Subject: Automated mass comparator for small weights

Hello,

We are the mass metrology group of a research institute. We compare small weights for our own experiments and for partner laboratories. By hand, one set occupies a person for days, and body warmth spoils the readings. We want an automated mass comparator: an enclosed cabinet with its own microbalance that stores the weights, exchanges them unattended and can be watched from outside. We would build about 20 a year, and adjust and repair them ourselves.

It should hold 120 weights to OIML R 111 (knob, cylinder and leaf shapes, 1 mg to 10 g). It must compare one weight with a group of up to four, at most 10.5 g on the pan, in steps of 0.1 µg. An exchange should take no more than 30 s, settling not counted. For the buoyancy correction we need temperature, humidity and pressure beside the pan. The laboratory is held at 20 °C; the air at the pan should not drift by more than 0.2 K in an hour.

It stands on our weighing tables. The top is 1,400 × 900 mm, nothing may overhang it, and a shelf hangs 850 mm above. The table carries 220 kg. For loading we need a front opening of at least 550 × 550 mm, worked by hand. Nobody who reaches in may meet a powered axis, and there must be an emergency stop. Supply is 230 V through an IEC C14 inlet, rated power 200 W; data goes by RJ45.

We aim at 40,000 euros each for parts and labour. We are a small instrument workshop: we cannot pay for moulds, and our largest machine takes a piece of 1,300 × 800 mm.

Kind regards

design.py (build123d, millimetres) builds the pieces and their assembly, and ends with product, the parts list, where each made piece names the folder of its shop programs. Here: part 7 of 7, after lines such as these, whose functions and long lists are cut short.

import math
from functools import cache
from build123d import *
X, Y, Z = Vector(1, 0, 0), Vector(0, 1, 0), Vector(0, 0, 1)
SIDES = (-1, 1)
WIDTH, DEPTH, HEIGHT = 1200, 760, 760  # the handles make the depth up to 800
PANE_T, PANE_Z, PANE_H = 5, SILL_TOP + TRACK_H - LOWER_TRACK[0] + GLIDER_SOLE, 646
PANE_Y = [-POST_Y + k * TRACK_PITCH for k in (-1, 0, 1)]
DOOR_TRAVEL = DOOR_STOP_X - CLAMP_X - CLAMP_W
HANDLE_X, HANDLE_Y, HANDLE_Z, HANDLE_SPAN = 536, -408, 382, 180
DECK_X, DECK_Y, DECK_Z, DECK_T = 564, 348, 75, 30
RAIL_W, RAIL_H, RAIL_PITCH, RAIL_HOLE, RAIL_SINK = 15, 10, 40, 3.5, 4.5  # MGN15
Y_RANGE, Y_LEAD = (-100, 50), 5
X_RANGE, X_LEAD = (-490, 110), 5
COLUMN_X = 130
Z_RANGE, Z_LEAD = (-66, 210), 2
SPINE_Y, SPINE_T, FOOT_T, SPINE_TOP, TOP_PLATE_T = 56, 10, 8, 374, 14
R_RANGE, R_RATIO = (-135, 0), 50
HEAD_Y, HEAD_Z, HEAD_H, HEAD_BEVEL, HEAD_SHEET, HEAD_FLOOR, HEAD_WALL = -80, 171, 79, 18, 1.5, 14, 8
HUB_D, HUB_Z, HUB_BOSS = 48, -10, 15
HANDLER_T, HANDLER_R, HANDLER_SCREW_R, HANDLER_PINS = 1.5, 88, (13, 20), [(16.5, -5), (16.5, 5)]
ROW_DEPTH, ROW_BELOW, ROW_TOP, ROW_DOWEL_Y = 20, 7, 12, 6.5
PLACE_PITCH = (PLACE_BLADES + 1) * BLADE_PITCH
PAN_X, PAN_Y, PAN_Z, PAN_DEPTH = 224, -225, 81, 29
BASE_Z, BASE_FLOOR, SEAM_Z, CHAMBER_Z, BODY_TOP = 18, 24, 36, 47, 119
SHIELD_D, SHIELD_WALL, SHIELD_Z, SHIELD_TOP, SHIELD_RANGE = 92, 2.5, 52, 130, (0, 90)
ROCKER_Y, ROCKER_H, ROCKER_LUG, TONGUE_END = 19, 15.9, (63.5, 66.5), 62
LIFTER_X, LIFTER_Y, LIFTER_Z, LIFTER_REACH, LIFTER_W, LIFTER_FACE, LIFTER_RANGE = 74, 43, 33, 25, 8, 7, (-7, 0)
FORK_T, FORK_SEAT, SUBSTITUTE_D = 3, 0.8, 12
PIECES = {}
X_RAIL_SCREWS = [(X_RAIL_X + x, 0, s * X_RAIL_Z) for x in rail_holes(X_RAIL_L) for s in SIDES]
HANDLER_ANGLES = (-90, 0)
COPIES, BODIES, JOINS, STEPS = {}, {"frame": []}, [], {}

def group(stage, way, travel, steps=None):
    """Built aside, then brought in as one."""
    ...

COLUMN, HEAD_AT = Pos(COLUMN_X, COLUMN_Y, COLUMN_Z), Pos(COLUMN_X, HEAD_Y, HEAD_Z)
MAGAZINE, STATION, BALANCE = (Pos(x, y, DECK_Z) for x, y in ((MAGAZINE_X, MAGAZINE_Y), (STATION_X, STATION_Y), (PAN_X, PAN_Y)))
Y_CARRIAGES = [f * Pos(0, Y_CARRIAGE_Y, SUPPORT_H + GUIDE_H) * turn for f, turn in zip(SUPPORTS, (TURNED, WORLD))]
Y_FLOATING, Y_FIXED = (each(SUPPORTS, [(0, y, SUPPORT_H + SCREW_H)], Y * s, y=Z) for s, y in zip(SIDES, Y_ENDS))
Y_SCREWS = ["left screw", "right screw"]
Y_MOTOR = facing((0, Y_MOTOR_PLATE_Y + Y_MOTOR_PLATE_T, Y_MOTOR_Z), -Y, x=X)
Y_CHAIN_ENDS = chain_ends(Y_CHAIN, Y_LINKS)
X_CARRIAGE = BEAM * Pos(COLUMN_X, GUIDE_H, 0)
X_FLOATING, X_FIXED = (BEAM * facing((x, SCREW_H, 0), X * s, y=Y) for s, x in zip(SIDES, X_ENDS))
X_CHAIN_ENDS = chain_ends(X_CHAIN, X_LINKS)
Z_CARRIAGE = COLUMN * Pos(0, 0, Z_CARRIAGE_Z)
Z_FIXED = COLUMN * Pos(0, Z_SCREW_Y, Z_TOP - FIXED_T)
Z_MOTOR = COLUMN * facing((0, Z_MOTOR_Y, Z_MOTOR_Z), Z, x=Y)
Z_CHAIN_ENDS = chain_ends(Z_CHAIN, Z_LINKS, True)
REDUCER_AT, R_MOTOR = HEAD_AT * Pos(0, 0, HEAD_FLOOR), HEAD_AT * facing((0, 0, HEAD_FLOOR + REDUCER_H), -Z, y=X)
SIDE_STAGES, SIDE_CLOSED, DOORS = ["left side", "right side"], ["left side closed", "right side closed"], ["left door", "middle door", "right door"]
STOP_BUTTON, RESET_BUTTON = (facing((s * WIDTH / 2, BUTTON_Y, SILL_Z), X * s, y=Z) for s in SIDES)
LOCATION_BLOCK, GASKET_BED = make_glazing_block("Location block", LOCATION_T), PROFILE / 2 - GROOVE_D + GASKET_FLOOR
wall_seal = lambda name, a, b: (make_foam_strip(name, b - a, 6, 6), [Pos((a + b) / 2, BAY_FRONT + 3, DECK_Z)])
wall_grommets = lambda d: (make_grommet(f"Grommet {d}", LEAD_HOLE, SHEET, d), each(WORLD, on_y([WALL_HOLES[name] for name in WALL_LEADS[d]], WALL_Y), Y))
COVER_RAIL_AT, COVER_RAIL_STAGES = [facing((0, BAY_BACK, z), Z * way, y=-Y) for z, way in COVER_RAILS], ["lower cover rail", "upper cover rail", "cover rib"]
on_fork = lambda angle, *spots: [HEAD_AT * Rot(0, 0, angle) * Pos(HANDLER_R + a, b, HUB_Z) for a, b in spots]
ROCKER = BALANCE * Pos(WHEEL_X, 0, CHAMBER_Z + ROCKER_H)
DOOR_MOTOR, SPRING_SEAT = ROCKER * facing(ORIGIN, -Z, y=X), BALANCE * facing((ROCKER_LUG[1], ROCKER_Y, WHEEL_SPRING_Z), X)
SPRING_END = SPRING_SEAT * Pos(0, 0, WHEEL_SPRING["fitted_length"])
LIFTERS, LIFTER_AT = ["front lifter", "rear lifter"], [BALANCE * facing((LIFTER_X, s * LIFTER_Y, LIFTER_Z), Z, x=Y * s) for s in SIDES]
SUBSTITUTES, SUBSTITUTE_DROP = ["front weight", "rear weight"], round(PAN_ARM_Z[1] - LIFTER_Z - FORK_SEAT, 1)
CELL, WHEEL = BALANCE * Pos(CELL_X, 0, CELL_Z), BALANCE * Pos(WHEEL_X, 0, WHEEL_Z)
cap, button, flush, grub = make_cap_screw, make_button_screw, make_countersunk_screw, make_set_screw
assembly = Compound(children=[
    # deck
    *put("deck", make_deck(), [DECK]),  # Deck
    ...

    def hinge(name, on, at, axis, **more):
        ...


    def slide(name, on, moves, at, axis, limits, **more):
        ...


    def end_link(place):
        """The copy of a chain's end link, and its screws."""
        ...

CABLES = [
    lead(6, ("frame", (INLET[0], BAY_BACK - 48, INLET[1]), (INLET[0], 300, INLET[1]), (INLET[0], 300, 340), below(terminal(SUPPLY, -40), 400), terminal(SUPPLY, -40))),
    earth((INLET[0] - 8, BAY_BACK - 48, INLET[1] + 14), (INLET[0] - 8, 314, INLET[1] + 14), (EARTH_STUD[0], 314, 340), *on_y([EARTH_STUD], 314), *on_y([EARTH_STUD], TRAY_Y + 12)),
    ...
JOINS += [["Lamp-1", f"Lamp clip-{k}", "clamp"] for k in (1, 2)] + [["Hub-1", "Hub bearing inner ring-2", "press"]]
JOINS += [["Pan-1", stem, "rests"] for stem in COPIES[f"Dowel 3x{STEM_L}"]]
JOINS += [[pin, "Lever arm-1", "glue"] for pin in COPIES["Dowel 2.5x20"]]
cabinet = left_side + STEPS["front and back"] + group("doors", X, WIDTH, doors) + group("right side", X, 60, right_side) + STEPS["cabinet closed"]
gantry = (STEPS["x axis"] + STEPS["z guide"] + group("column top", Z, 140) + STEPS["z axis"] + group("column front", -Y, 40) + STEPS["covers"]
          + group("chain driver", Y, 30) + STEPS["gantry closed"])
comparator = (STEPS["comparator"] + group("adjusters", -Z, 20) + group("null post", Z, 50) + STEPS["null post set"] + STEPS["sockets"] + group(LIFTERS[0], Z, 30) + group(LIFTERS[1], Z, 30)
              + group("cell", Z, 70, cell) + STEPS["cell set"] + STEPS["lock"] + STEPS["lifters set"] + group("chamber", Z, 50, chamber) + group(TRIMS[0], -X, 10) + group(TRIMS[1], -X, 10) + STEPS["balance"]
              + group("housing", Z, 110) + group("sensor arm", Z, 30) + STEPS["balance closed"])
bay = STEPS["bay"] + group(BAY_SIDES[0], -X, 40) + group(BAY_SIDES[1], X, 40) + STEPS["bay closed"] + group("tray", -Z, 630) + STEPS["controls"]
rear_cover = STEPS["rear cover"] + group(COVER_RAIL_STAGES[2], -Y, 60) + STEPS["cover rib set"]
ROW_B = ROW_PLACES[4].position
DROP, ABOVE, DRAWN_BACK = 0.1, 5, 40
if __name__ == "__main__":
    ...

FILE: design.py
    HANDLER_Z, HANDLER_Y = HEAD_Z + HUB_Z, HEAD_Y - HANDLER_R
    row_z, pan_z = ROW_B.Z + ROW_TOP - HANDLER_Z, DECK_Z + PAN_Z - HANDLER_Z

    product = {
        "name": "Robotic mass comparator",
        "yearly": 20,
        "pieces": PIECES,
        "bodies": BODIES,
        "joins": JOINS,
        "joints": [
            # the handlers draw back before they go sideways, up or down, and go right forward only above the comparator
            slide("y", "frame", "beam", Y_CARRIAGES[1], Y, Y_RANGE, after={"z": 100}),
            slide("x", "beam", "column", X_CARRIAGE, X, X_RANGE, after={"y": DRAWN_BACK}),
            slide("z", "column", "head", Z_CARRIAGE * Pos(0, SPINE_Y - RAIL_H, 0), Z, Z_RANGE, after={"y": DRAWN_BACK}),
            hinge("r", "head", HEAD_AT, Z, moves="hub", range=list(R_RANGE)),
            *(hinge(name, "frame", at, Y) for name, at in zip(Y_SCREWS, Y_FIXED)),
            hinge("y rotor", "frame", Y_MOTOR, Y),
            hinge("x screw", "beam", X_FIXED, X),
            hinge("z screw", "column", Z_FIXED, Z),
            hinge("z rotor", "column", Z_MOTOR, Z),
            hinge("r rotor", "head", R_MOTOR, Z),
            hinge("shield", "frame", BALANCE * Pos(0, 0, CHAMBER_Z), Z, range=list(SHIELD_RANGE)),
            hinge("rocker", "frame", ROCKER * Pos(0, -ROCKER_Y, -ROCKER_H / 2), Z, range=[-1.5, 0], holds_by=["Tyre-1", "Shield ring-1"]),
            hinge("shield wheel", "rocker", WHEEL, Z),
            *(hinge(name, "frame", at, X * -s, range=list(LIFTER_RANGE)) for s, name, at in zip(SIDES, LIFTERS, LIFTER_AT)),
            *(slide(name, "frame", name, at * Pos(-LIFTER_REACH, 0, FORK_SEAT), Z, (SUBSTITUTE_DROP, 0), lifts_off=True) for name, at in zip(SUBSTITUTES, LIFTER_AT)),
            # all three panes run in the frame's tracks: an outer one slides over the middle one, then takes it along as far again
            slide(DOORS[1], "frame", DOORS[1], Pos(0, PANE_Y[1], PANE_Z), X, (-DOOR_TRAVEL, DOOR_TRAVEL), after={DOORS[0]: DOOR_TRAVEL, DOORS[2]: -DOOR_TRAVEL}),
            slide(DOORS[0], DOORS[1], DOORS[0], Pos(-HANDLE_X, PANE_Y[0], PANE_Z), X, (0, DOOR_TRAVEL)),
            slide(DOORS[2], DOORS[1], DOORS[2], Pos(HANDLE_X, PANE_Y[2], PANE_Z), X, (-DOOR_TRAVEL, 0)),
            slide("stop button", "frame", "stop button", STOP_BUTTON, X, (0, 4), holds_by=["Stop button head-1", "Stop button body-1"]),
            slide("reset button", "frame", "reset button", RESET_BUTTON, -X, (0, 2), holds_by=["Reset button head-1", "Reset button body-1"]),
        ],
        "stops": [{"joint": joint, "at": at, "between": between} for joint, at, *between in (
            ("y", Y_RANGE[0], "Y carriage-2", "Buffer-2"), ("y", Y_RANGE[1], "Y carriage-2", "Buffer-4"),
            ("x", X_RANGE[0], "X carriage-1", "Buffer-5"), ("x", X_RANGE[1], "X carriage-1", "Buffer-6"),
            ("z", Z_RANGE[0], "Z carriage-1", "Buffer-7"), ("z", Z_RANGE[1], "Z carriage-1", "Buffer-8"),
            *(("shield", at, "Dowel 2.5x10-1", "Chamber plate-1") for at in SHIELD_RANGE),
            *((name, at, f"Dowel 2.5x10-{k + 1}", f"Lifter bracket-{k}") for k, name in enumerate(LIFTERS, 1) for at in LIFTER_RANGE),
            *((name, SUBSTITUTE_DROP, f"Substitution weight-{k}", "Pan arm-1") for k, name in enumerate(SUBSTITUTES, 1)),
            (DOORS[0], 0, "Pane clamp-2", "Pane clamp-4"), (DOORS[0], DOOR_TRAVEL, "Door stop-1", "Pane clamp-4"),
            (DOORS[1], -DOOR_TRAVEL, "Outer pane-1", "Door buffer-1"), (DOORS[1], DOOR_TRAVEL, "Outer pane-2", "Door buffer-3"),
            (DOORS[2], 0, "Pane clamp-8", "Pane clamp-6"), (DOORS[2], -DOOR_TRAVEL, "Door stop-2", "Pane clamp-6"),
            ("stop button", 4, "Stop button head-1", "Stop button body-1"), ("reset button", 2, "Reset button head-1", "Reset button body-1"))],
        "followers": [{"joint": name, "between": [f"Substitution weight-{k}", f"Lifter-{k}"], "toward": -1} for k, name in enumerate(SUBSTITUTES, 1)],
        "springs": [{"copy": "Wheel spring-1", "from": ["rocker", list(SPRING_SEAT.position)], "to": ["frame", list(SPRING_END.position)]}],
        "bends": [[f"{axis} chain-1", copy] for axis, end in (("Y", Y_CHAIN_ENDS[0]), ("X", X_CHAIN_ENDS[1]), ("Z", Z_CHAIN_ENDS[1])) for copy in end_link(end)],
        "couples": [
            {"follows": "left screw", "drive": "y", "ratio": -360 / Y_LEAD, "between": ["Y screw-1", "Ball nut 12-1"], "unit": True},
            {"follows": "right screw", "drive": "y", "ratio": -360 / Y_LEAD, "between": ["Y screw-2", "Ball nut 12-2"], "unit": True},
            {"follows": "y rotor", "drive": "left screw", "between": ["Y motor pulley-1", "Screw pulley-2"], "belt": "Y belt-1"},
            {"follows": "y rotor", "drive": "right screw", "between": ["Y motor pulley-1", "Screw pulley-3"], "belt": "Y belt-2"},
            {"follows": "x screw", "drive": "x", "ratio": -360 / X_LEAD, "between": ["X screw-1", "Ball nut 12-3"], "unit": True},
            {"follows": "z screw", "drive": "z", "ratio": -360 / Z_LEAD, "between": ["Z screw-1", "Ball nut 10-1"], "unit": True},
            {"follows": "z rotor", "drive": "z screw", "between": ["Z motor pulley-1", "Screw pulley-1"], "belt": "Z belt-1"},
            {"follows": "r rotor", "drive": "r", "ratio": -R_RATIO, "between": ["Wave generator-1", "Flexspline-1"], "unit": True},
            {"follows": "shield wheel", "drive": "shield", "between": ["Tyre-1", "Shield ring-1"], "friction": True},
        ],
        "drives": [
            {"joint": "y", "by": ["Stator 57-2", "Rotor 57-2"], "rated": 100, "peak": 500, "speed": 100, "brake": False},
            {"joint": "x", "by": ["Stator 57-1", "Rotor 57-1"], "rated": 60, "peak": 450, "speed": 150, "brake": False},
            {"joint": "z", "by": ["Stator 42-1", "Rotor 42-1"], "rated": 40, "peak": 400, "speed": 50, "brake": True},
            {"joint": "r", "by": ["Stator 28-1", "Rotor 28-1"], "rated": 0.8, "peak": 0.86, "speed": 45, "brake": False},
            {"joint": "shield", "by": ["Micro motor-3", "Micro shaft-3"], "rated": 0.1, "peak": 0.13, "speed": 45, "brake": False},
            *({"joint": name, "by": [f"Micro motor-{k}", f"Micro shaft-{k}"], "rated": 0.05, "peak": 0.1, "speed": 30, "brake": False} for k, name in enumerate(LIFTERS, 1)),
        ],
        "tools": [{"on": f"{name} handler-1", "at": list(on_fork(angle, (0, 0))[0].position), "payload_kg": 0.0105} for name, angle in zip(("Single", "Multi"), HANDLER_ANGLES)],
        "cables": CABLES,
        # all that is screwed from below goes on while the deck lies on trestles
        "order": (STEPS["deck"] + STEPS["on deck"] + group("magazine", Z, 40, STEPS["magazine"] + group("rows", X, 20) + STEPS["magazine closed"]) + STEPS["magazine set"]
                  + STEPS["feet"] + STEPS["y axis"] + group("gantry", Z, 260, gantry) + STEPS["gantry set"]
                  + group("chain tray", Y, 80) + STEPS["tray set"] + group("left cover", Z, 90) + group("right cover", Z, 90) + STEPS["covers set"]
                  + group("head", -Y, 40, STEPS["head"] + group("hub", -Z, 30)) + STEPS["head set"] + group("r drive", Z, 80) + STEPS["head closed"]
                  + group("moving bracket", X, 60) + STEPS["z chain"]
                  + group("station", Z, 30) + STEPS["stands"]
                  + group("comparator", Z, 60, comparator) + STEPS["weights"] + group("cabinet", Z, 520, cabinet) + STEPS["cabinet set"]
                  + group("bay", Y, 170, bay) + STEPS["y stand"] + group(COVER_RAIL_STAGES[0], Y, 40) + group(COVER_RAIL_STAGES[1], Y, 40) + STEPS["cover rails set"] + STEPS["cover rails closed"]
                  + group("y motor", Y, 130) + STEPS["bay set"] + group("rear cover", Y, 70, rear_cover) + STEPS["last"]),
        "show": [
            {"move": {"y": DRAWN_BACK}, "seconds": 0.3},
            {"move": {"x": ROW_B.X - PLACE_PITCH * 1.5 - COLUMN_X, "z": row_z + ABOVE}, "seconds": 1},
            {"move": {"y": ROW_B.Y - HANDLER_Y}, "seconds": 0.4},
            {"move": {"z": row_z + DROP}, "seconds": 0.2},
            {"move": {"z": row_z + ABOVE}, "seconds": 0.2},
            {"move": {"y": DRAWN_BACK}, "seconds": 0.4},
            {"move": {"x": PAN_X - COLUMN_X, "z": pan_z + ABOVE, "shield": SHIELD_RANGE[1]}, "seconds": 1.2},
            {"move": {"y": PAN_Y - HANDLER_Y}, "seconds": 0.5},
            {"move": {"z": pan_z + DROP}, "seconds": 0.2},
            {"move": {"z": pan_z + ABOVE}, "seconds": 0.2},
            {"move": {"y": 30}, "seconds": 0.4},
            {"move": {"r": -90}, "seconds": 0.7},
            {"move": {"y": PAN_Y - HANDLER_Y}, "seconds": 0.5},
            {"move": {"z": pan_z + DROP}, "seconds": 0.2},
        ],
        # the X rails' screws have 0.5 of room, most of which is left to the rails' own pitch
        "tolerances": {"Beam": {"features": [{"at": list(at), "d": 3, "position": 0.15} for at in X_RAIL_SCREWS]}},
        "spec": {"size": [None, 800, HEIGHT], "grams": 190000, "volts": 230, "watts": 200},
    }
